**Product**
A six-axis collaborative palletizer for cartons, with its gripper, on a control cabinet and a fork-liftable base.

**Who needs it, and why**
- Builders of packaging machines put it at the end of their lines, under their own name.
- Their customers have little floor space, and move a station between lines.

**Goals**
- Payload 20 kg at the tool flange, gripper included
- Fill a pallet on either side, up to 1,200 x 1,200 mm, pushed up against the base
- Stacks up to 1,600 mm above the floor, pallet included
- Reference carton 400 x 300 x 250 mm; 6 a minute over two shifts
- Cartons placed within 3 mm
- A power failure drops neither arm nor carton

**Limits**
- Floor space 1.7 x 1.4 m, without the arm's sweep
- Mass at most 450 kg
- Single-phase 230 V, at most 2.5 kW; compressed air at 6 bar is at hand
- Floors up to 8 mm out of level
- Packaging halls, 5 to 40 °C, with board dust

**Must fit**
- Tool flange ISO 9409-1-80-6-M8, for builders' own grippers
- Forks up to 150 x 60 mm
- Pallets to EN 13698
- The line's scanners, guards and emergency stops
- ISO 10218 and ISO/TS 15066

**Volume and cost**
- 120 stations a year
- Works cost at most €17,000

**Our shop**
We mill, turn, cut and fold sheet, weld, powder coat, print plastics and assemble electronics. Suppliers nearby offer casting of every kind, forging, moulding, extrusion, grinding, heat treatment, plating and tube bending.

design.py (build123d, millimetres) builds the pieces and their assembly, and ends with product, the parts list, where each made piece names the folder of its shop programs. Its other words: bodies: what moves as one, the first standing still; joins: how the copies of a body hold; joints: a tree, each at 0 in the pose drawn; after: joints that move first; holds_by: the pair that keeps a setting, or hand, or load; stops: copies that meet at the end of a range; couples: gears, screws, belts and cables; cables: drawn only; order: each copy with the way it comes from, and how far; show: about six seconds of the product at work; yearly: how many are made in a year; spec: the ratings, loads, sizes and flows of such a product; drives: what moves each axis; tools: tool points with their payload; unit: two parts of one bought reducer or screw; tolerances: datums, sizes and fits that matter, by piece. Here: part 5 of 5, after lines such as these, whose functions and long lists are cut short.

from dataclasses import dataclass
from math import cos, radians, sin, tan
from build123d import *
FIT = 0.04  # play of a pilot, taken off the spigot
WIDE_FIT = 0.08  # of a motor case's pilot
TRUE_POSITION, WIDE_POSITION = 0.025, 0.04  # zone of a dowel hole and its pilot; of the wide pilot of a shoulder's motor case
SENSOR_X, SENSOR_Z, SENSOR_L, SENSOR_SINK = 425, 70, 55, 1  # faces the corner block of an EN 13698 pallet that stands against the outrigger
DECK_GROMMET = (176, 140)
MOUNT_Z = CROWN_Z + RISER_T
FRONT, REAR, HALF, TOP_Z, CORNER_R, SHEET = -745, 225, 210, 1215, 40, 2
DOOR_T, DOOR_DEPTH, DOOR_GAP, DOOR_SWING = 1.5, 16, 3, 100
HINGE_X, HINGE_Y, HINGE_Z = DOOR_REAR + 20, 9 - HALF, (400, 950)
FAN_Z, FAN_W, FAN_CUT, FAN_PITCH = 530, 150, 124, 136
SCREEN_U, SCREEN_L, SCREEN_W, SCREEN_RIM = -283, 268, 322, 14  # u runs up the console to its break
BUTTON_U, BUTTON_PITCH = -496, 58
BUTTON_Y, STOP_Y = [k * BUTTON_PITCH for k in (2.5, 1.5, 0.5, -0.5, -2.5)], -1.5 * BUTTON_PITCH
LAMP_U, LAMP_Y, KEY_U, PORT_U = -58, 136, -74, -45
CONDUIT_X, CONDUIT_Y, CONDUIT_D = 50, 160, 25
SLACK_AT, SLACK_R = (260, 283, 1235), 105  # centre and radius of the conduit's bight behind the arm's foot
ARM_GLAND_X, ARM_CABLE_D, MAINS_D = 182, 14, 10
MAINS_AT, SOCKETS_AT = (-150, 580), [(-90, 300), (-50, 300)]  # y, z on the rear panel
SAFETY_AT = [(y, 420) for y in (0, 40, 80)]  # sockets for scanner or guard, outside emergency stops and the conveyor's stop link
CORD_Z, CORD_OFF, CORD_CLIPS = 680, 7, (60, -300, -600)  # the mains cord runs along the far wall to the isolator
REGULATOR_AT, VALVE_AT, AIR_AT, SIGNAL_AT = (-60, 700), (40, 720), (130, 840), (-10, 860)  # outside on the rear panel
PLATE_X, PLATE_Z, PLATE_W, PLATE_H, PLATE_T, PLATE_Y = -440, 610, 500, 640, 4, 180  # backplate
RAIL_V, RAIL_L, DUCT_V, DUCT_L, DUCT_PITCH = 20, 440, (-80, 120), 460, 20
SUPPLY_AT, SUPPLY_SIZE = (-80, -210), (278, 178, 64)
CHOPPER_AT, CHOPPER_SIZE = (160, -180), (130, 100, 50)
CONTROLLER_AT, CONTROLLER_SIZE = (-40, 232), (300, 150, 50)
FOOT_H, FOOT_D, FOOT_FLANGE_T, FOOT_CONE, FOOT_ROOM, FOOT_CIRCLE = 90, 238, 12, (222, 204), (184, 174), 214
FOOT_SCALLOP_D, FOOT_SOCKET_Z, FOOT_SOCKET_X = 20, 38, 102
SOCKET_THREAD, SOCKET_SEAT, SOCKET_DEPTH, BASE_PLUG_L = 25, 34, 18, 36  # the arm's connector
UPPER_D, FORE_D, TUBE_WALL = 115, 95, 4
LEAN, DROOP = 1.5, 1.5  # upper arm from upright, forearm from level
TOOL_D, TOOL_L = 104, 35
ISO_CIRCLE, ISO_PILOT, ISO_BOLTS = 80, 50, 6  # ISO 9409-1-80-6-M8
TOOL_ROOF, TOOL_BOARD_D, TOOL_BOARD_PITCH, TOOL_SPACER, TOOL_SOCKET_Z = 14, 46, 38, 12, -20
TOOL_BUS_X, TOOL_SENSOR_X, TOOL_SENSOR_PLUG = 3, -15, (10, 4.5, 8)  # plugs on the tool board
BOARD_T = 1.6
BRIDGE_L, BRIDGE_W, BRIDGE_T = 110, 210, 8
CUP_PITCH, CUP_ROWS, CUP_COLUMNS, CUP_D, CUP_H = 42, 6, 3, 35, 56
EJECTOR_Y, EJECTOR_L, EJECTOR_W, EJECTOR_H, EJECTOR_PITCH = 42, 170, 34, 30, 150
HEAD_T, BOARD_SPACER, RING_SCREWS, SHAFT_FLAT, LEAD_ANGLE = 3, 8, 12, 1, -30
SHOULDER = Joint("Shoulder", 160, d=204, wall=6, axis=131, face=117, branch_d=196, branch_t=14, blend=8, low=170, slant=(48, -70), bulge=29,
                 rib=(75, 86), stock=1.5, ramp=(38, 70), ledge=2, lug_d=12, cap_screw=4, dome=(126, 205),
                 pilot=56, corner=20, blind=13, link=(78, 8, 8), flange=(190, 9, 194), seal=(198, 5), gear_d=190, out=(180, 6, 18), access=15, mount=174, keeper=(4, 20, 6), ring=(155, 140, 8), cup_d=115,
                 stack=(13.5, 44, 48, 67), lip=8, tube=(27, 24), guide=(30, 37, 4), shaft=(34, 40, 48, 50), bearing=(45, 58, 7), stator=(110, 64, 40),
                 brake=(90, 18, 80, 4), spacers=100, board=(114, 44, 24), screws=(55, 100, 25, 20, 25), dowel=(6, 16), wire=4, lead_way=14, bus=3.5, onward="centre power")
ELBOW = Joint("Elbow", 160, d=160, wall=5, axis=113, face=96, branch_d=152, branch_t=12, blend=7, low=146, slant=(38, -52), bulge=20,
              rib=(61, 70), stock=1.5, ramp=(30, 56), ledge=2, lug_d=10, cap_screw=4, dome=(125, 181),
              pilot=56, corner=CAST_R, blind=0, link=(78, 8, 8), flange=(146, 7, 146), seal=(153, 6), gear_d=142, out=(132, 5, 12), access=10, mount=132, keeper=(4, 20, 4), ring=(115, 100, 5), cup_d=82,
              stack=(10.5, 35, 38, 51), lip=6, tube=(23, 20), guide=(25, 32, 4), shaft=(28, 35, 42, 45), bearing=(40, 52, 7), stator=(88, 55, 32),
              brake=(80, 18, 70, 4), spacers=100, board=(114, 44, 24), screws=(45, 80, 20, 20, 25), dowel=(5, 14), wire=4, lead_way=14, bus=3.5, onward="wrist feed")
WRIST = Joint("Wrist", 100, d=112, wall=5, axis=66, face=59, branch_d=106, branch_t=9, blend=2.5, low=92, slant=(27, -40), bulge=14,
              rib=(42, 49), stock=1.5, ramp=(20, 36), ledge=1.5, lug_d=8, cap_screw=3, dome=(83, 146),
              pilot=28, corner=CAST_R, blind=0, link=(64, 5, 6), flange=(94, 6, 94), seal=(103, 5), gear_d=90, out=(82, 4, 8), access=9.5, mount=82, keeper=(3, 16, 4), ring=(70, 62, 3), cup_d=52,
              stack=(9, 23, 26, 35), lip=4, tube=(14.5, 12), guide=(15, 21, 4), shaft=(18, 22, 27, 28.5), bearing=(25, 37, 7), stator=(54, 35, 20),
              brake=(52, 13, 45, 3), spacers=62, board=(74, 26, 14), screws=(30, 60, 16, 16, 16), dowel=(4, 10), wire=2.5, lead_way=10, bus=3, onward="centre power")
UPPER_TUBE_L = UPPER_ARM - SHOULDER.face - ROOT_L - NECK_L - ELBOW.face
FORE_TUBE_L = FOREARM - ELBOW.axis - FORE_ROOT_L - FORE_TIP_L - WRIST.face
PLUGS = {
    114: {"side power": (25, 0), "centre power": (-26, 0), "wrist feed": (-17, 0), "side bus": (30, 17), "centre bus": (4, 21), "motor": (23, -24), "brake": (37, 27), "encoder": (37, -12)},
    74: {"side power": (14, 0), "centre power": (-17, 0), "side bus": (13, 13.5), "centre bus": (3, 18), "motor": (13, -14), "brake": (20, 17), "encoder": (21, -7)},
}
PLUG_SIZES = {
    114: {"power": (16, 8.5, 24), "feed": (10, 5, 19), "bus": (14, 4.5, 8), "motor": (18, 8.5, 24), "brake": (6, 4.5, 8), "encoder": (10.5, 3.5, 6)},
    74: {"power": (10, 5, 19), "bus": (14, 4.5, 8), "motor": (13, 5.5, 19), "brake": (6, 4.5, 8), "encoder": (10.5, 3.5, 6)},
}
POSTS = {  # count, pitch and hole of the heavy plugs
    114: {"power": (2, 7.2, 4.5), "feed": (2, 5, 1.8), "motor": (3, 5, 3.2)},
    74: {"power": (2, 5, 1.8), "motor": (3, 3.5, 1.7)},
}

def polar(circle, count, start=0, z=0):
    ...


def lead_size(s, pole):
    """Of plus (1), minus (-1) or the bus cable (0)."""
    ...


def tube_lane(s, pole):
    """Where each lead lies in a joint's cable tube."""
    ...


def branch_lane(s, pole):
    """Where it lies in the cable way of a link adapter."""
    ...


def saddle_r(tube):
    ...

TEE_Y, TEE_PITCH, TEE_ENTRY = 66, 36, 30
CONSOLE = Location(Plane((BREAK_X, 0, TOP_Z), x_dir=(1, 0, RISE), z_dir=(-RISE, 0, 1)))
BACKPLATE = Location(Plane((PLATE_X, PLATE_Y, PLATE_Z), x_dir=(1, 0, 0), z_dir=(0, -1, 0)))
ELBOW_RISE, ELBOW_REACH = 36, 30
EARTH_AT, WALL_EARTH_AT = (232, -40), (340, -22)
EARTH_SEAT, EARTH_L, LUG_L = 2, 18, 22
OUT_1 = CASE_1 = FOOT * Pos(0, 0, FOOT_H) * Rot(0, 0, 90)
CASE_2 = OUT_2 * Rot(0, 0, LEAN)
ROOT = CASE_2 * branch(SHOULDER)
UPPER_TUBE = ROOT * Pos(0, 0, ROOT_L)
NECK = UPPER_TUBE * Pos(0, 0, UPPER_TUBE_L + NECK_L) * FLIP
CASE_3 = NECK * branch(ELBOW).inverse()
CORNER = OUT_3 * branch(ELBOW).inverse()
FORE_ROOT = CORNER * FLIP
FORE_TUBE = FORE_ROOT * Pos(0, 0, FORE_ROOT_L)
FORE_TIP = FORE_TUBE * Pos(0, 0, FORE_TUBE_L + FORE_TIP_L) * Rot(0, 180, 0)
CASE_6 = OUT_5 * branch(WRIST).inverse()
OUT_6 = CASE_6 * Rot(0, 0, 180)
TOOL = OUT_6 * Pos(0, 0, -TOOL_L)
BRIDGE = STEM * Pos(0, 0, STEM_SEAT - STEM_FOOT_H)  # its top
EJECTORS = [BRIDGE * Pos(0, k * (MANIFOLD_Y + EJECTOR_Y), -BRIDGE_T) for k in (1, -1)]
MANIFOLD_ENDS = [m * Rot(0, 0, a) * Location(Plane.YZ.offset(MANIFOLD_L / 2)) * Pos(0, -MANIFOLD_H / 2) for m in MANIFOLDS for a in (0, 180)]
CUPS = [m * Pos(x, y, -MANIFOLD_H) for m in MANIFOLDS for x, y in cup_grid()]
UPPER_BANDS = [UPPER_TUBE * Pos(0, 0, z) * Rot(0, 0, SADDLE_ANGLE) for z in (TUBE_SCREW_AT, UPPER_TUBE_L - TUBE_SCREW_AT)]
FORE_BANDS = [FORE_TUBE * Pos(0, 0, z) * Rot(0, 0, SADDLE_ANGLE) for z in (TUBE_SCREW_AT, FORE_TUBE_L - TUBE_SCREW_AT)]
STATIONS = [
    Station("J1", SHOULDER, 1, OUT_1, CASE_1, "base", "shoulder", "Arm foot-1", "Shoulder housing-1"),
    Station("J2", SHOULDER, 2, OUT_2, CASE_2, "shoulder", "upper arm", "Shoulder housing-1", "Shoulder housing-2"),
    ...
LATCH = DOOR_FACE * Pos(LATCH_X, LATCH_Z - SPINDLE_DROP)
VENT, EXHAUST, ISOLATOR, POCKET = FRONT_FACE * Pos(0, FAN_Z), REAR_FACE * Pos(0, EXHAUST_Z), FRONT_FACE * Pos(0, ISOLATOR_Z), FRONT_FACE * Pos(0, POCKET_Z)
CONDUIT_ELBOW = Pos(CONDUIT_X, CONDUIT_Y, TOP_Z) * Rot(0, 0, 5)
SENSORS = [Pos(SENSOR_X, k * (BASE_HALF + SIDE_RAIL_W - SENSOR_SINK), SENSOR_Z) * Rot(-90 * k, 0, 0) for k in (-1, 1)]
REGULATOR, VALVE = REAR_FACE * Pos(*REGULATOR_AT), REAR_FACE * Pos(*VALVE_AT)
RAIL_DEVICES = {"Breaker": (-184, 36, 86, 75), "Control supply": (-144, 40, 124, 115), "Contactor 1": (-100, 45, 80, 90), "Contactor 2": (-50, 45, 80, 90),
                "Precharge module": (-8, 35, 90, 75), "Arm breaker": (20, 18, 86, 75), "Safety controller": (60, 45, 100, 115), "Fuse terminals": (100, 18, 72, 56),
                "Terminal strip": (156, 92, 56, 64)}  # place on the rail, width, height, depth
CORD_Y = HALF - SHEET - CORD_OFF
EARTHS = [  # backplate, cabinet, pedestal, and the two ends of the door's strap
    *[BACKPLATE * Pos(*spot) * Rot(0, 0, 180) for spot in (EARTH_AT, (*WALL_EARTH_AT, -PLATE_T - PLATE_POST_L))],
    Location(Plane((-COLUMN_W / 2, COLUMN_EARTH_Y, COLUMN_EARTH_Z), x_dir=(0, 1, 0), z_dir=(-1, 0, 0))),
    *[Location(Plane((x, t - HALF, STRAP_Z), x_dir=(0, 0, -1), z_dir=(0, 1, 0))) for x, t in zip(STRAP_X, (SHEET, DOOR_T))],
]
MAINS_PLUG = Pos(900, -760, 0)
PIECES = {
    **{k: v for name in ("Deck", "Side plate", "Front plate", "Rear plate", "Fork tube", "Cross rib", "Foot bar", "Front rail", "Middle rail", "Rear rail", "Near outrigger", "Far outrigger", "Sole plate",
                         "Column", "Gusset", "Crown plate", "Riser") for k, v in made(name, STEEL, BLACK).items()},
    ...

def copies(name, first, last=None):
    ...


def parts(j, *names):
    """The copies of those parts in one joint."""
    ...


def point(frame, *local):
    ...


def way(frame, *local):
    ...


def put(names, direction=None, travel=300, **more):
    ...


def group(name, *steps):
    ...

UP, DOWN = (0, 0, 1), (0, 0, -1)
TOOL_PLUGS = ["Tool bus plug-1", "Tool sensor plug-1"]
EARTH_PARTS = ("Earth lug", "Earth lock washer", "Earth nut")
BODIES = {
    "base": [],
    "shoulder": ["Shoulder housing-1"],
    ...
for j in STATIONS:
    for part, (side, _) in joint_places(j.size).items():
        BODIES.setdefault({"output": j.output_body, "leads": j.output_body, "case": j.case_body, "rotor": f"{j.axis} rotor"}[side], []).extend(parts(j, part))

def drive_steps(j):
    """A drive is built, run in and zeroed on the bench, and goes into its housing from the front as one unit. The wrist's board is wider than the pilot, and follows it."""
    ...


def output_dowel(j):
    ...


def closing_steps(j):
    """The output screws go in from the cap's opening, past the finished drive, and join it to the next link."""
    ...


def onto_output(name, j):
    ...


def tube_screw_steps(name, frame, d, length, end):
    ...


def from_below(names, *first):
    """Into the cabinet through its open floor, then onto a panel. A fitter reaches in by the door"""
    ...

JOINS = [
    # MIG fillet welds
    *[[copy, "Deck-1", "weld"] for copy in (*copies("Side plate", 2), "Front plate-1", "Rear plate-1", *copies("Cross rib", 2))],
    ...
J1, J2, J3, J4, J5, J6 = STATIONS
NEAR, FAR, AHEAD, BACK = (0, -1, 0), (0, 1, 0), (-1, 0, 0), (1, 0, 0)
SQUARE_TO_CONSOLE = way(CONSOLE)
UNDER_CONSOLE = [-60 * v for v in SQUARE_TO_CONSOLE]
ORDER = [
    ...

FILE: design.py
    group("cabinet", put("Cabinet wrap-1"), put(["Door stop-1"], UP, 1000), put([*copies("Backplate post", 4), "Earth stud-2", "Earth stud-4"], UP, 1000), put("Door-1", NEAR),
          {"put": [*copies("Hinge base", 2), *copies("Hinge arm", 2), "Earth stud-5"], "path": [[0, 60, 0], [400, 0, 0]]},
          put("Floor frame-1", DOWN), put("Rear panel-1", BACK), put("Console-1", UP),  # the weldment is coated here
          {"put": ["Door buffer-1"], "path": [[120, 0, 0], [0, 60, 0], [0, 0, -1100]]}, put("Door seal-1", in_place="wound"), put("Riser gasket-1", UP),
          put(["Latch body-1", "Latch handle-1"], NEAR), from_below(["Latch cam-1", *copies("Latch screw", 2)], 0, 60, 0), from_below(["Cam screw-1"], 0, 60, 0),
          put(["Screen-1", "Screen glass-1"], SQUARE_TO_CONSOLE), put([*copies("Button", 5), "Recovery key-1", "Emergency stop-1", *copies("Signal lamp", 2), "Service port-1"], SQUARE_TO_CONSOLE),
          from_below([*copies("Button nut", 6), *copies("Panel nut", 4), *copies("Screen screw", 4)], *UNDER_CONSOLE),
          put(["Fan grille-1", "Grille catch-1", "Fan-1"], AHEAD), put(["Isolator plate-1", "Isolator knob-1"], AHEAD), put(["Pocket frame-1", "Pocket window-1"], AHEAD),
          from_below(["Isolator switch-1", *copies("Panel screw", 8)], 120, 0, 0),
          put(["Exhaust grille-1", "Mains gland-1", "Air bulkhead-1", "Signal gland-1", *copies("Sensor socket", 2), *copies("Safety socket", 3)], BACK), put(["Cable gland-1", "Blanking plug-1", "Conduit elbow-1"], UP),
          *[{"put": [nut], "path": [[0, 0, -100], [-60, y, 0], [0, 0, -1000]]} for nut, y in (("Gland nut-1", 0), ("Gland nut-2", 30), ("Conduit nut-1", -30))],
          from_below([*copies("Panel screw", 9, 12), *copies("Gland nut", 3, 5), *copies("Socket nut", 5)], -80, 0, 0),
          put(["Filter regulator-1", "Air valve-1"], BACK), from_below(copies("Air screw", 4), -80, 0, 0),
          from_below(copies("Cord clip", len(CORD_CLIPS)), 0, -60, 0), from_below(["@backplate"], 0, -60, 0), from_below(copies("Backplate screw", 4), 0, -150, 0),
          *[from_below([f"{name}-{k}"], 0, y, 0) for k, y in ((2, -60), (4, 60), (5, 60)) for name in EARTH_PARTS]),
    put("@cabinet", UP, 1100), put(copies("Cabinet screw", 6), DOWN), put("Mains plug-1", UP),
    put("Riser-1", UP), put([*copies("Riser screw", 6), *copies("Foot dowel", 2)], UP), put("Arm foot-1", UP), put(copies("Foot screw", 6), UP), put("Base socket-1", BACK), put("Base plug-1", BACK),
    group("shoulder", put("Shoulder housing-1"), output_dowel(J2), *drive_steps(J1)),
    output_dowel(J1), put("@shoulder", UP), *closing_steps(J1),
    # each long link is screwed and bonded together with both of its housings, and then takes its drives
    group("root", put("Upper arm root-1"), put("Upper arm grommet-1", way(ROOT, 0, 0, -1))), group("neck", put("Upper arm neck-1"), put("Upper arm grommet-2", way(ROOT))),
    group("elbow end", put("Elbow housing-1"), put("Elbow dowel-1", way(NECK)), put("@neck", way(NECK)), put(copies("Upper arm screw", 9, 16), way(NECK))),
    group("upper arm", put("Shoulder housing-2"), put("Root dowel-1", way(ROOT)), put("@root", way(ROOT)), put(copies("Upper arm screw", 8), way(ROOT)),
          put("Upper arm tube-1", way(ROOT)), *tube_screw_steps("Upper tube screw", UPPER_TUBE, UPPER_D, UPPER_TUBE_L, 0), put("Upper arm cradle-1", way(ROOT)),
          put("@elbow end", way(ROOT)), *tube_screw_steps("Upper tube screw", UPPER_TUBE, UPPER_D, UPPER_TUBE_L, 1), *drive_steps(J2), *drive_steps(J3)),
    put("@upper arm", way(CASE_2)), *closing_steps(J2),
    group("forearm root", put("Forearm root-1"), put("Elbow dowel-2", way(CORNER))), group("tip", put("Forearm tip-1"), put("Forearm grommet-1", way(FORE_ROOT))),
    group("wrist end", put("Wrist housing-1"), put("Tip dowel-1", way(FORE_TIP)), put("@tip", way(FORE_TIP)), put(copies("Forearm tip screw", 6), way(FORE_TIP))),
    group("corner cap", put("Corner cap-1"), put("Corner gasket-1", way(CORNER))),
    group("forearm", put("Elbow housing-2"), output_dowel(J3), put("@forearm root", way(FORE_ROOT)), put(copies("Corner screw", 12), way(CORNER)),
          put("Forearm tube-1", way(FORE_ROOT)), *tube_screw_steps("Forearm tube screw", FORE_TUBE, FORE_D, FORE_TUBE_L, 0), put("Forearm cradle-1", way(FORE_ROOT)),
          put("@wrist end", way(FORE_ROOT)), *tube_screw_steps("Forearm tube screw", FORE_TUBE, FORE_D, FORE_TUBE_L, 1), *drive_steps(J4)),
    *onto_output("forearm", J3), put("@corner cap", way(CORNER)), put(copies("Corner cap washer", 4), way(CORNER)), put(copies("Corner cap screw", 4), way(CORNER)),
    group("wrist 1", put("Offset housing-1"), output_dowel(J4), *drive_steps(J5)), *onto_output("wrist 1", J4),
    group("wrist 2", put("Wrist housing-2"), output_dowel(J5), *drive_steps(J6)), *onto_output("wrist 2", J5),
    group("tool board", put("Tool board-1"), put(TOOL_PLUGS, UP)),
    group("tool flange", put("Tool flange-1"), output_dowel(J6), put("Tool socket-1", AHEAD), put(copies("Tool board spacer", 2), DOWN), put("@tool board", DOWN), put(copies("Tool board screw", 2), DOWN)),
    *onto_output("tool flange", J6),
    put([*copies("Upper arm band", 2), *copies("Forearm band", 2)], in_place="opened"),
    group("stem", put("Gripper head-1"), put("Tool dowel-1", UP), put("Gripper stem-1", DOWN), put("Stem top screw-1", UP)),
    put("@stem", DOWN), put(copies("Gripper screw", ISO_BOLTS), DOWN), put("Stem foot-1", DOWN), put("Stem bottom screw-1", DOWN),
    group("cup head", put("Gripper bridge-1"), put(copies("Manifold", 2), DOWN), put(copies("Bridge screw", 5, 12), UP),
          *[step for k, end in enumerate(MANIFOLD_ENDS, 1) for step in (put(f"End gasket-{k}", way(end)), put(f"End plate-{k}", way(end)), put(copies("End screw", 4 * k - 3, 4 * k), way(end)))],
          put(copies("Cup fitting", len(CUPS)), DOWN), put(copies("Cup", len(CUPS)), DOWN),
          put(copies("Ejector seal", 2), UP), put([*copies("Ejector", 2), "Air tee-1"], UP), put([*copies("Ejector screw", 4), *copies("Tee screw", 2)], UP)),
    put("@cup head", DOWN), put(copies("Bridge screw", 4), UP, 40),
]

# ================================================================ cables
# Rails
#   230 V, 16 A   mains plug > the isolator's shrouded terminals > breaker > arm supply and control supply. Only the cord's earth goes on to the terminal strip,
#                 and from there to both supplies and to the studs of backplate, cabinet, pedestal and door
#   48 V, 50 A    motors: arm supply > contactors 1 and 2 in series > precharge module > arm breaker > terminal strip, with the brake chopper > arm cable (6 mm2) > base connector
#                 > boards of J1 to J3 (4 mm2). The C20 breaker guards leads of 24 A and plugs of 30 A; the controller shares out 20 A for good, and 40 A for 2 s at most.
#                 The contactors close on 10 ohm: 4.8 A charge the boards' 2160 uF in 0.1 s, and the controller closes the bypass once the boards report 45 V
#   48 V, 15 A    wrist motors: fuse on J3's board > its wrist feed > boards of J4 to J6 (1.5 mm2)
#   48 V, 3 x 2 A cores of the bus cable; the first three come from the arm supply, each through its own fuse terminal:
#                 logic, always on > 3.3 V on each driver board for processor and encoders, and > tool board, which makes 24 V for the vacuum switches
#                 gates, through an auxiliary contact of each contactor > a damping resistor and 12 V on each driver board; without it no switch of a bridge can close (safe torque off)
#                 brakes, through a second auxiliary contact of each contactor > the six brake coils; nothing that a motor feeds back reaches these cores
#                 return, from the terminal strip to the tool board alone; it touches no driver board's ground, so it never carries motor current
#   24 V, 5 A     control supply > controller and safety controller; the controller feeds screen, lamps, fan, air valve and sensors
#   Air, 6 bar    filter regulator > valve > bulkhead > conduit > tee > two ejectors; the valve keeps its state, and the carton, if the power fails
# A lead with several cores is drawn as one cable
# Drivers and inputs
#   J1 to J6      motor: its driver board's three half bridges, by three leads (4 mm2 at shoulder and elbow, 1.5 mm2 in the wrist); 50, 23 and 9.3 A at the joints' peak torques
#                 brake: between the brake core and that board's low-side switch, by a twin lead. Encoders: that board's SPI port, by a flat lead
#   CAN bus       controller > terminal strip > arm cable > each driver board > tool board, where each ejector's vacuum switch has an input of its own
#   stop button   two contacts > safety controller; its instant output has the controller brake the arm on a ramp, and after 0.5 s its delayed output drops both contactors,
#                 which cut motors, gates and brakes (stop category 1). The button beside it is the monitored reset, which needs both mirror contacts closed
#   safety sockets  three, two channels each > safety controller: the protective stop of a scanner, light curtain or gate, with a field for each pallet;
#                 emergency stops outside the arm's sweep; and the stop link to and from the conveyor. With a socket open the arm stays off
#   recovery key  two contacts > safety controller. While it is held, and no emergency stop is down, the drives carry the arm, which is jogged or led by hand at 250 mm/s at most.
#                 Nothing feeds the brakes past the contactors, and a board opens its brake only once its motor holds the load
#   controller    outputs: lamps, fan, air valve, precharge bypass; inputs: four buttons, pressure switch, two pallet sensors, two sockets for carton sensors
RED, DARK, GREY, BROWN, BLUE, EARTH = "#c0281e plastic", "black rubber", "grey plastic", "#6b4226 plastic", "#2a56b8 plastic", "#7fb020 plastic"
AIR_TUBE = "#d5d8dc plastic"


def on(body, frame, *corners):
    return [(body, (frame * Pos(*corner)).position) for corner in corners]


def fixed(*corners):
    return on("base", Pos(), *corners)


def cable(d, finish, corners, before=()):
    """Straight runs, with a bend of three diameters at each corner; before: a length that hangs free."""
    through = [*before, (*corners[0], corners[1][1] - corners[0][1])]
    for (_, last), (body, corner), (_, after) in zip(corners, corners[1:], corners[2:]):
        into, out = (corner - last).normalized(), (after - corner).normalized()
        cut = 3 * d * tan(radians(into.get_angle(out) / 2))
        through += [(body, corner - into * cut, into), (body, corner + out * cut, out)] if cut > 0.05 else [(body, corner, into)]
    through.append((*corners[-1], corners[-1][1] - corners[-2][1]))
    return hose(d, finish, through)


def hose(d, finish, through):
    kept = [stop for stop, before in zip(through, [None, *through]) if not before or (stop[1] - before[1]).length > 0.3]
    return {"d": d, "finish": finish, "through": [[body, [round(v, 2) for v in at], [round(v, 4) + 0 for v in Vector(heading).normalized()]] for body, at, heading in kept]}

def over_board(j, plug, y, far, d):
    """Out of a plug and over, to come down at the far place. The heavy leads are soldered on sideways."""
    s, kind = j.size, plug.split()[-1]
    (px, py), (_, width, high) = PLUGS[s.board[0]][plug], PLUG_SIZES[s.board[0]][kind]
    top = s.board_z + BOARD_T + high
    if kind in POSTS[s.board[0]]:
        return on(j.case_body, j.case, (px + width / 2, py + y, top - d * 0.6), (*far, top - d * 0.6))
    return on(j.case_body, j.case, (px, py + y, top), (px, py + y, top + 3 * d), (*far, top + 3 * d))


def down_the_tube(j, pole, d):
    """From the board through the joint's hollow shaft. The leads twist between its two grommets, where they have 3 mm of slack that isn't drawn"""
    s, lane = j.size, tube_lane(j.size, pole)
    return [*over_board(j, s.onward if pole else "centre bus", lane[1] * abs(pole), lane, d), *on(j.case_body, j.case, (*lane, s.head_z)), *on(j.output_body, j.case, (*lane, 0))]


def into_the_branch(j, pole, d, mouth=None):
    """From the board past its flat and the motor, to a point in the branch's pilot hole."""
    s, plug = j.size, "side power" if pole else "side bus"
    px, py = PLUGS[s.board[0]][plug]
    pin = pole * POSTS[s.board[0]]["power"][1] / 2
    _, y, z = (j.case.inverse() * Pos(mouth)).position if mouth else (0, pin, s.axis + branch_lane(s, pole)[0])
    near, clear = max(px + 6 * d, s.board[1] + d) + (pole > 0) * d, s.ring[0] / 2 + (3 if s is SHOULDER else 2) * s.wire + (pole > 0) * d / 2
    corners = [(near, py + pin, z + clear - near), (clear, y, z)] if s is not WRIST else [(near, py + pin, s.head_z), (clear, y, s.brake_z + 5), (clear, y, z)]
    return [*over_board(j, plug, pin, (near, py + pin), d), *on(j.case_body, j.case, *corners, (s.face - 2, y, z))]


def harness(pole):
    """One conductor of the chain, from the foot to the tool."""
    thick, thin, colour = lead_size(SHOULDER, pole), lead_size(WRIST, pole), {1: RED, -1: DARK, 0: GREY}[pole]
    across = lambda tube, branch_of, d: down_the_tube(tube, pole, d)[:-1] + into_the_branch(branch_of, pole, d, down_the_tube(tube, pole, d)[-1][1])[::-1]
    foot, elbow = (*tube_lane(SHOULDER, pole), FOOT_SOCKET_Z - FOOT_H + {1: -4.5, -1: 0, 0: 4.5}[pole]), (*tube_lane(ELBOW, pole), -ELBOW.face)
    runs = [(thick, down_the_tube(J1, pole, thick) + on("base", OUT_1, foot, (0, SOCKET_DEPTH - FOOT_SOCKET_X, foot[2]))),
            (thick, across(J2, J1, thick)),
            (thick, into_the_branch(J2, pole, thick) + into_the_branch(J3, pole, thick)[::-1]),
            (thin, down_the_tube(J3, pole, thin) + on("forearm", CASE_3, elbow) + into_the_branch(J4, pole, thin)[::-1]),
            (thin, across(J4, J5, thin)), (thin, across(J5, J6, thin))]
    if not pole:  # the tool board needs only the bus cable
        runs.append((thin, down_the_tube(J6, pole, thin) + on("tool", CASE_6, (*tube_lane(WRIST, pole), PLUG_SIZES[74]["bus"][2] - TOOL_ROOF - TOOL_SPACER))))
    return [cable(d, colour, corners) for d, corners in runs]


def joint_leads(j):
    """The motor's leads leave its end winding rearward through the slot, inside the diameter over which the housing slides."""
    s, d = j.size, j.size.wire
    plugs, out, leads = PLUGS[s.board[0]], j.case * Rot(0, 0, LEAD_ANGLE), []
    winding = s.stator[0] / 2 - 2.5
    for k, colour in zip((1, 0, -1), (BROWN, DARK, BLUE)):
        pin, y, rise = k * POSTS[s.board[0]]["motor"][1], k * d, winding + 3 * d
        down = (plugs["motor"][0] + 6 * d, plugs["motor"][1] + pin)
        leads.append(cable(d, colour, over_board(j, "motor", pin, down, d) + on(j.case_body, j.case, (*down, s.head_z + 2))
                           + on(j.case_body, out, (rise, y, s.brake_z + 6), (rise, y, s.lead_z), (winding, y, s.lead_z))))
    down = Vector(plugs["brake"][0] + 12, plugs["brake"][1])
    leads.append(cable(2, RED, over_board(j, "brake", 0, (down.X, down.Y), 2)
                       + on(j.case_body, j.case * Pos(0, 0, s.encoder_z - 4), tuple(down), tuple(down.normalized() * s.brake[0] / 2))))
    down = (s.board[1] + 4.5, plugs["encoder"][1])
    leads.append(cable(1.5, GREY, over_board(j, "encoder", 0, down, 1.5) + on(j.case_body, j.case * Pos(0, 0, s.head_z + HEAD_T / 2), down, (s.board[1], down[1]))))
    return leads


def saddle(body, band, tube):
    return body, (band * Pos(saddle_r(tube), 0, 0)).position, Vector(way(band))


TEE, TOOL_SOCKET = BRIDGE * Pos(0, TEE_Y), OUT_6 * Pos(0, 0, TOOL_SOCKET_Z)
CONDUIT = [  # the 10 mm air tube runs on inside it to the tee; only the conduit is drawn
    ("base", (CONDUIT_ELBOW * Pos(ELBOW_REACH, 0, ELBOW_RISE)).position, way(CONDUIT_ELBOW, 1, 0, 0)),
    *[("base", (Pos(SLACK_AT) * spot).position, way(spot, 0, 1, 0)) for spot in polar(2 * SLACK_R, 6, -90)[:4]],  # a half turn: slack for the whole of J1
    *[(body, Vector(at), heading) for body, at, heading in (
        ("shoulder", (115, 388, 1272), (-9, -1, 4)), ("shoulder", (-42, 368, 1408), (-5, 0, 8)), ("upper arm", (-76, 369, 1520), (-1, -1, 9)), ("upper arm", (-86, 318, 1622), (1, -8, 9)))],
    *[saddle("upper arm", band, UPPER_D) for band in UPPER_BANDS],
    *[(body, Vector(at), heading) for body, at, heading in (
        ("upper arm", (-74, 294, 2300), (-1, 2, 9)), ("upper arm", (-62, 282, 2440), (3, -5, 8)), ("forearm", (10, 175, 2498), (6, -8, 0)), ("forearm", (125, 82, 2475), (9, -5, -4)))],
    *[saddle("forearm", band, FORE_D) for band in FORE_BANDS],
    *[(body, Vector(at), heading) for body, at, heading in (
        ("forearm", (785, 130, 2440), (0, 9, 1)), ("wrist 1", (700, 235, 2420), (-8, 5, -3)), ("wrist 2", (630, 300, 2315), (2, 3, -9)), ("tool", (715, 328, 2226), (9, 1, -4)))],
    ("tool", (TEE * Pos(5 - TEE_PITCH / 2, 0, TEE_ENTRY)).position, BACK),
]
GRIPPER_LINES = [
    cable(6, AIR_TUBE, on("tool", TEE, (0, 8, 44), (0, 8, 62)) + on("tool", EJECTORS[0], (40, 0, BRIDGE_T + 62), (40, 0, EJECTOR_H + 16))),
    cable(6, AIR_TUBE, on("tool", TEE, (0, -8, 44), (0, -8, 62), (42, -50, 62)) + on("tool", EJECTORS[1], (40, 0, BRIDGE_T + 62), (40, 0, EJECTOR_H + 16))),
    cable(1.5, GREY, on("tool", TOOL_SOCKET, (TOOL_SENSOR_X - TOOL_SENSOR_PLUG[1] / 2, 0, 0), (14 - TOOL_D / 2, 0, 0))),
    *[cable(2.5, DARK, on("tool", TOOL_SOCKET * Pos(-TOOL_D / 2, 1.3 * k, 0), (-18, 0, 0), (-26, 0, 0), (-26, 0, -24), (36, 0, -50), (36, 0, -80))
            + on("tool", ejector, (0, 0, EJECTOR_H + 22), (0, 0, EJECTOR_H + 8))) for k, ejector in zip((1, -1), EJECTORS)],
]


def terminal(name, end, u=None):
    """Top (1) or bottom (-1) of a device on the rail, in front of a slot of the duct."""
    return DUCT_PITCH * round(RAIL_DEVICES[name][0] / DUCT_PITCH) if u is None else u, RAIL_V + end * RAIL_DEVICES[name][2] / 2


def edge(at, size, end, u):
    return u, at[1] + end * size[1] / 2


def ducted(d, colour, a, b, depth, lane=0):
    """From one terminal to another, through the duct that lies next to both."""
    v = DUCT_V[a[1] > RAIL_V] + lane
    return cable(d, colour, on("base", BACKPLATE * Pos(0, 0, depth), *([a, b] if a[0] == b[0] else [a, (a[0], v), (b[0], v), b])))


def duct_end(a, depth, lane, beyond=20):
    """From a terminal out of its duct's front end."""
    v = DUCT_V[a[1] > RAIL_V] + lane
    return on("base", BACKPLATE * Pos(0, 0, depth), a, (a[0], v), (-DUCT_L / 2 - beyond, v))


def on_plate(*corners):
    return on("base", BACKPLATE, *corners)


def from_console(d, u, y, length, slot):
    """From the back of a console device down into the controller."""
    port = edge(CONTROLLER_AT, CONTROLLER_SIZE, 1, slot)
    return cable(d, GREY, on("base", CONSOLE, (u, y, -length), (u, y, -length - 5 * d)) + on_plate((slot, port[1] + 6 * d, 25), (*port, 25)))


def to_controller(d, corners, side, v, depth=20):
    """Ends at the controller's front (-1) or rear (1) edge."""
    u = CONTROLLER_AT[0] + side * CONTROLLER_SIZE[0] / 2
    turn_at = (BACKPLATE.inverse() * Pos(corners[-1][1])).position.X
    return cable(d, GREY, corners + on_plate((turn_at, v, depth), (u, v, depth)))


def from_safety_socket(y, z, x, depth):
    """Up the rear panel at that x, and along the upper duct."""
    end, v = terminal("Safety controller", 1, 80), DUCT_V[1] - 4
    return cable(5, GREY, fixed((REAR - 24, y, z), (x, y, z), (x, y, PLATE_Z + v), (x, PLATE_Y - depth, PLATE_Z + v)) + on_plate((end[0], v, depth), (*end, depth)))


def supply(u):
    return edge(SUPPLY_AT, SUPPLY_SIZE, 1, u)


def controller(u):
    return edge(CONTROLLER_AT, CONTROLLER_SIZE, -1, u)


STRIP_END = RAIL_DEVICES["Terminal strip"][0] + RAIL_DEVICES["Terminal strip"][1] / 2
AIR_X, AIR_Z = REAR + 25, REGULATOR_AT[1]
MAINS_CORD = [("base", Vector(at), heading) for at, heading in (
    ((MAINS_PLUG * Pos(0, 0, 19)).position, AHEAD), ((770, -690, 5), (-5, 8, 0)), ((735, -500, 5), (-1, 9, 0)), ((680, -360, 110), (-3, 4, 8)),
    ((570, -280, 255), (-7, 4, 5)), ((400, -185, 470), (-6, 3, 7)))]
CORD_END = (0, -60, -23)  # under the isolator, where the cord's sheath ends
CABINET_WIRING = [
    cable(MAINS_D, DARK, fixed((REAR + 22, *MAINS_AT), (130, *MAINS_AT), (130, CORD_Y, CORD_Z), *[(FRONT - CORD_END[2], y, CORD_Z) for y in (CORD_Y, 0)]) + on("base", ISOLATOR, CORD_END), before=MAINS_CORD),
    cable(3, EARTH, on("base", ISOLATOR, (0, CORD_END[1], -26), (0, -48, -26), (0, -48, -55)) + duct_end(terminal("Terminal strip", -1, 198), 18, -8)[::-1]),
    cable(ARM_CABLE_D, DARK, on_plate((STRIP_END, 32, 32)) + fixed((115, PLATE_Y - 32, PLATE_Z + 32), (115, PLATE_Y - 32, 900), (ARM_GLAND_X, 0, 1080),
                                                         (ARM_GLAND_X, 0, MOUNT_Z + FOOT_SOCKET_Z), (FOOT_SOCKET_X + BASE_PLUG_L, 0, MOUNT_Z + FOOT_SOCKET_Z))),
    *[wire for k, colour in ((1, BROWN), (-1, BLUE)) for wire in (
        cable(3, colour, on("base", ISOLATOR, (2 * k, CORD_END[1], -22), (2 * k, -52, -22), (8 * k, -36, -32), (8 * k, -27, -32))),
        cable(3, colour, duct_end(terminal("Breaker", 1), 32 + 2 * k, 0) + on("base", ISOLATOR, (2 * k + 32 - PLATE_Y, 70, -55), (8 * k, 70, -32), (8 * k, 27, -32))),
        ducted(3, colour, terminal("Breaker", -1), supply(-200), 28 + 2 * k), ducted(2.5, colour, terminal("Breaker", -1), terminal("Control supply", -1), 38 + 2 * k, 4))],
    ducted(3, EARTH, terminal("Terminal strip", -1, 180), supply(-160), 14, -4), ducted(2.5, EARTH, terminal("Terminal strip", -1, 160), terminal("Control supply", -1), 24, 8),
    cable(3, EARTH, on_plate((*terminal("Terminal strip", -1, 172), 18)) + on("base", EARTHS[0], (60, 0, 4.5), (LUG_L, 0, 4.5))),
    cable(3, EARTH, on_plate((*terminal("Terminal strip", -1, 186), 24), (186, WALL_EARTH_AT[1], 24), (262, WALL_EARTH_AT[1], 24)) + on("base", EARTHS[1], (45, 0, 4.5), (LUG_L, 0, 4.5))),
    cable(3, EARTH, on_plate((*terminal("Terminal strip", -1, 179), 40), (179, -50, 40), (290, -50, 60)) + on("base", EARTHS[2], (60, 0, 4.5), (LUG_L, 0, 4.5))),
    cable(3, EARTH, on("base", EARTHS[3], (LUG_L, 0, 4.5), (50, 0, 4.5), (130, 0, 45)) + on("door", EARTHS[4], (130, 0, 45), (50, 0, 4.5), (LUG_L, 0, 4.5))),
    ducted(5, RED, supply(20), terminal("Contactor 1", -1), 46), ducted(5, RED, terminal("Contactor 1", 1), terminal("Contactor 2", 1, -40), 46),
    ducted(5, RED, terminal("Contactor 2", -1, -60), terminal("Precharge module", -1, -20), 40), ducted(5, RED, terminal("Precharge module", 1, -20), terminal("Arm breaker", 1), 40),
    ducted(5, RED, terminal("Arm breaker", -1), terminal("Terminal strip", -1, 120), 40), ducted(3, GREY, controller(0), terminal("Precharge module", 1, 0), 30),
    ducted(5, DARK, supply(40), terminal("Terminal strip", -1, 140), 32),
    *[ducted(3, colour, terminal("Terminal strip", -1, 160), edge(CHOPPER_AT, CHOPPER_SIZE, 1, 160), depth) for colour, depth in ((RED, 36), (DARK, 41))],
    ducted(3, RED, supply(0), terminal("Fuse terminals", -1), 28, -10), ducted(2, RED, terminal("Fuse terminals", 1), terminal("Terminal strip", 1, 120), 16, -10),
    ducted(3.5, GREY, terminal("Fuse terminals", 1), terminal("Contactor 1", 1, -118), 24, 8), ducted(3.5, GREY, terminal("Contactor 1", -1, -82), terminal("Contactor 2", -1, -40), 34, 12),
    ducted(3.5, GREY, terminal("Contactor 2", 1, -60), terminal("Terminal strip", 1, 120), 35, -10),
    ducted(4, GREY, controller(100), terminal("Terminal strip", 1), 24),
    *[wire for colour, depth in ((RED, 17), (BLUE, 20)) for wire in (
        ducted(2, colour, terminal("Control supply", 1), controller(-120), depth + 20), ducted(2, colour, terminal("Control supply", 1), terminal("Safety controller", 1), depth, -6))],
    ducted(4, GREY, controller(20), terminal("Safety controller", 1), 30),
    *[ducted(3.5, GREY, terminal("Safety controller", -1), terminal(name, -1), depth, 6) for name, depth in (("Contactor 1", 54), ("Contactor 2", 50))],
    cable(5, GREY, duct_end(terminal("Safety controller", 1), 54, 4, 14) + on_plate((-DUCT_L / 2 - 14, 300, 54)) + on("base", CONSOLE, (BUTTON_U, STOP_Y, -85), (BUTTON_U, STOP_Y, -48))),
    cable(3, GREY, duct_end(terminal("Safety controller", 1, 42), 14, 12, 33) + on_plate((-DUCT_L / 2 - 33, 290, 14)) + on("base", CONSOLE, (BUTTON_U, BUTTON_Y[-1], -100), (BUTTON_U, BUTTON_Y[-1], -38))),
    cable(4, GREY, on("base", CONSOLE, (KEY_U, 0, -45), (KEY_U, 0, -70)) + on_plate((78, 320, 70), (*terminal("Safety controller", 1, 78), 70))),
    *[from_safety_socket(*spot, 160 - 6 * k, 46 + 5.5 * k) for k, spot in enumerate(SAFETY_AT)],
    *[from_console(3, BUTTON_U, y, 38, -130 - 10 * k) for k, y in enumerate(BUTTON_Y[:-1])], from_console(6, SCREEN_U, 100, 42, 10),
    from_console(3, LAMP_U, LAMP_Y, 35, 100), from_console(4, PORT_U, 0, 24, 85), from_console(3, LAMP_U, -LAMP_Y, 35, 70),
    to_controller(3, on("base", VENT, (-50, FAN_CUT / 2 - 1, -20), (-50, 130, -20), (20 - PLATE_Y, 130, -35)), -1, 200),
    *[to_controller(4, on("base", sensor, (0, 0, -SENSOR_L)) + fixed((SENSOR_X, y, SENSOR_Z), (300, y, 170), (DECK_GROMMET[0], y, 170), (DECK_GROMMET[0], y, 270),
                                                                      (188 + 3 * k, PLATE_Y - 10, 400)), 1, 220 + 3 * k, 10)
      for k, sensor in zip((-1, 1), SENSORS) for y in [DECK_GROMMET[1] + 3 * k]],
    *[to_controller(4, fixed((REAR - 24, y, z), (175 - 6 * k, y, z), (175 - 6 * k, y, 510), (175 - 6 * k, PLATE_Y - 10, 510)), 1, 200 + 8 * k, 10) for k, (y, z) in enumerate(SOCKETS_AT)],
    *[to_controller(4, on("base", unit, *lead) + fixed((REAR + 45, y, SIGNAL_AT[1]), (150 + 3 * k, y, SIGNAL_AT[1])), 1, 245 + 5 * k)
      for k, unit, lead in ((-1, REGULATOR, ((0, 15, 57), (0, 100, 57))), (1, VALVE, ((0, 78, 20), (0, 105, 20), (-25, 125, 45)))) for y in [SIGNAL_AT[0] + 2.2 * k]],
    cable(10, BLUE, fixed((AIR_X, REGULATOR_AT[0] + 25, AIR_Z), (AIR_X, VALVE_AT[0] - 14, AIR_Z))),
    cable(10, BLUE, fixed((AIR_X, VALVE_AT[0] + 14, AIR_Z), (AIR_X, AIR_AT[0], AIR_Z), (REAR + 60, AIR_AT[0], AIR_AT[1] - 60), (REAR + 60, *AIR_AT), (REAR + 22, *AIR_AT))),
    cable(10, BLUE, fixed((REAR - 10, *AIR_AT), (180, *AIR_AT), (CONDUIT_X, CONDUIT_Y, 1100), (CONDUIT_X, CONDUIT_Y, TOP_Z + ELBOW_RISE + 10))),
]
CABLES = [*CABINET_WIRING, *[wire for pole in (1, -1, 0) for wire in harness(pole)], *[lead for j in STATIONS for lead in joint_leads(j)], hose(CONDUIT_D, DARK, CONDUIT), *GRIPPER_LINES]


# ================================================================ tolerances
def register(face_z, into, pilot, circle, angle, dowel, zone=TRUE_POSITION):
    """A seating face, its pilot and the dowel hole that clocks it. into: the ways along z in which pilot and hole run from the face. zone: the pilot's."""
    at = lambda d, turned, side: point(polar(d, 1, turned, face_z + 2 * side)[0], 0, 0, 0)
    seat, skin, hole = at(pilot + 8, -angle, 0), at(pilot, -angle, into[0]), at(circle, angle, into[1])
    return [seat, skin, hole], [{"at": skin, "position": zone}, {"at": hole, "d": dowel, "size": "H7", "position": TRUE_POSITION}]


def toleranced(*registers):
    return {"datums": registers[0][0], "features": [feature for _, features in registers for feature in features]}


# Each of these dowel holes is reamed from its pilot, which is probed, carries the jig, or sits in soft jaws that were cut in place
WRIST_DOWEL, ISO_DOWEL = (WRIST.out[0], WRIST.half_pitch, WRIST.dowel[0]), (ISO_CIRCLE, 0, 8)
CASE_DOWEL = (SHOULDER.mount, SHOULDER.dowel_angle, SHOULDER.dowel[0], WIDE_POSITION)
TOLERANCES = {
    "Wrist output flange": toleranced(register(0, (-1, 1), WRIST.pilot - FIT, *WRIST_DOWEL)),
    "Tool flange": toleranced(register(0, (-1, -1), WRIST.pilot, *WRIST_DOWEL), register(-TOOL_L, (1, 1), ISO_PILOT, *ISO_DOWEL)),
    "Gripper head": toleranced(register(0, (1, -1), ISO_PILOT - FIT, *ISO_DOWEL)),
    "Shoulder motor case": toleranced(register(SHOULDER.rib[0], (1, -1), SHOULDER.ring[0] - WIDE_FIT, *CASE_DOWEL)),
    "Shoulder housing": toleranced(register(SHOULDER.rib[0], (1, 1), SHOULDER.ring[0], *CASE_DOWEL)),
}


# ================================================================ motion
def axis_joint(j, parent, child, direction, travel):
    return {"name": j.axis, "type": "hinge", "on": parent, "moves": child, "at": point(j.case, 0, 0, j.size.stack[0]), "axis": list(direction), "range": list(travel)}


def reach(j1, j2, j3, j6=0, j5=0, seconds=1.0):
    """A move in which J4 makes up for J2 and J3."""
    return {"move": {"J1": j1, "J2": j2, "J3": j3, "J4": -j2 - j3, "J5": j5, "J6": j6}, "seconds": seconds}


BEND = 90 + DROOP - LEAN
# Rated: the lesser of the gear's limit for its mean torque (819, 281 and 64 Nm) and what the motor holds for good through a gear that passes 80% (768, 371 and 52 Nm).
# Peak: the drivers limit the current, to stay within the gears' repeated peak (1147, 484 and 107 Nm). The brakes hold 1040, 640 and 100 Nm.
RATINGS = {"Shoulder": (768, 1100, 120), "Elbow": (281, 480, 120), "Wrist": (52, 105, 180)}  # Nm rated, Nm peak, degrees a second
MOTOR_SENSE = {"J1": 1, "J2": 1, "J3": -1, "J4": 1, "J5": 1, "J6": 1}  # the flexspline turns against the wave generator

product = {
    "name": "Cobot palletizer on a cabinet base",
    "yearly": 120,
    "pieces": PIECES,
    "bodies": BODIES,
    "joins": JOINS,
    "tolerances": TOLERANCES,
    # The ranges are the arm's own. On this station the controller also keeps it off the cabinet, which J2 meets from 120 degrees
    "joints": [
        axis_joint(J1, "base", "shoulder", UP, (-175, 175)),
        axis_joint(J2, "shoulder", "upper arm", FAR, (-175 - LEAN, 175 - LEAN)),
        axis_joint(J3, "upper arm", "forearm", FAR, (-160 - BEND, 160 - BEND)),
        axis_joint(J4, "forearm", "wrist 1", FAR, (-175, 175)),
        axis_joint(J5, "wrist 1", "wrist 2", BACK, (-175, 175)),
        axis_joint(J6, "wrist 2", "tool", DOWN, (-175, 175)),
        *[{"name": f"{j.axis} rotor", "type": "hinge", "on": j.case_body, "moves": f"{j.axis} rotor", "at": point(j.case, 0, 0, j.size.stator_z), "axis": way(j.case)} for j in STATIONS],
        {"name": "door", "type": "hinge", "on": "base", "moves": "door", "at": [HINGE_X, HINGE_Y, HINGE_Z[0]], "axis": list(UP), "range": [0, DOOR_SWING],
         "after": {"latch": 90}, "holds_by": "hand"},
        {"name": "latch", "type": "hinge", "on": "door", "moves": "latch", "at": point(LATCH, 0, 0, 0), "axis": list(FAR), "range": [0, 90], "holds_by": ["Latch cam-1", "Door stop-1"]},
    ],
    "stops": [{"joint": "door", "at": 0, "between": ["Door-1", "Door buffer-1"]}, {"joint": "door", "at": DOOR_SWING, "between": ["Hinge arm-1", "Hinge base-1"]}],
    "couples": [{"follows": f"{j.axis} rotor", "drive": j.axis, "ratio": MOTOR_SENSE[j.axis] * j.size.ratio, "between": parts(j, "wave generator", "flexspline"), "unit": True} for j in STATIONS],
    "drives": [{"joint": j.axis, "by": parts(j, "stator", "rotor"), **dict(zip(("rated", "peak", "speed"), RATINGS[j.size.name])), "brake": True} for j in STATIONS],
    "tools": [{"on": "Tool flange-1", "at": point(TOOL, 0, 0, 0), "payload_kg": 20}],
    "cables": CABLES,
    "order": ORDER,
    "show": [reach(-32, 42, 22, 32, seconds=0.9), reach(-32, 60, 24, 32, seconds=0.7), reach(-32, 30, 15, 32, seconds=1.2), reach(88, 35, 10, -88, seconds=1.6),
             reach(88, 82, 8, -88, seconds=1.5), reach(88, 25, 5, -88, seconds=1.2), reach(-100, 25, 5, 100, 25, seconds=2.4), reach(0, 0, 0, seconds=1.3)],
    "spec": {"grams": 386000, "volts": 230, "watts": 2500, "mates": [["Tool flange-1", "PCD 80"]],
             "flows": [{"of": "air", "in": point(CUPS[0], 0, 0, 3 - CUP_H), "out": point(EJECTORS[0], -35, 0, EJECTOR_H + 7), "bore": 4}]},
}
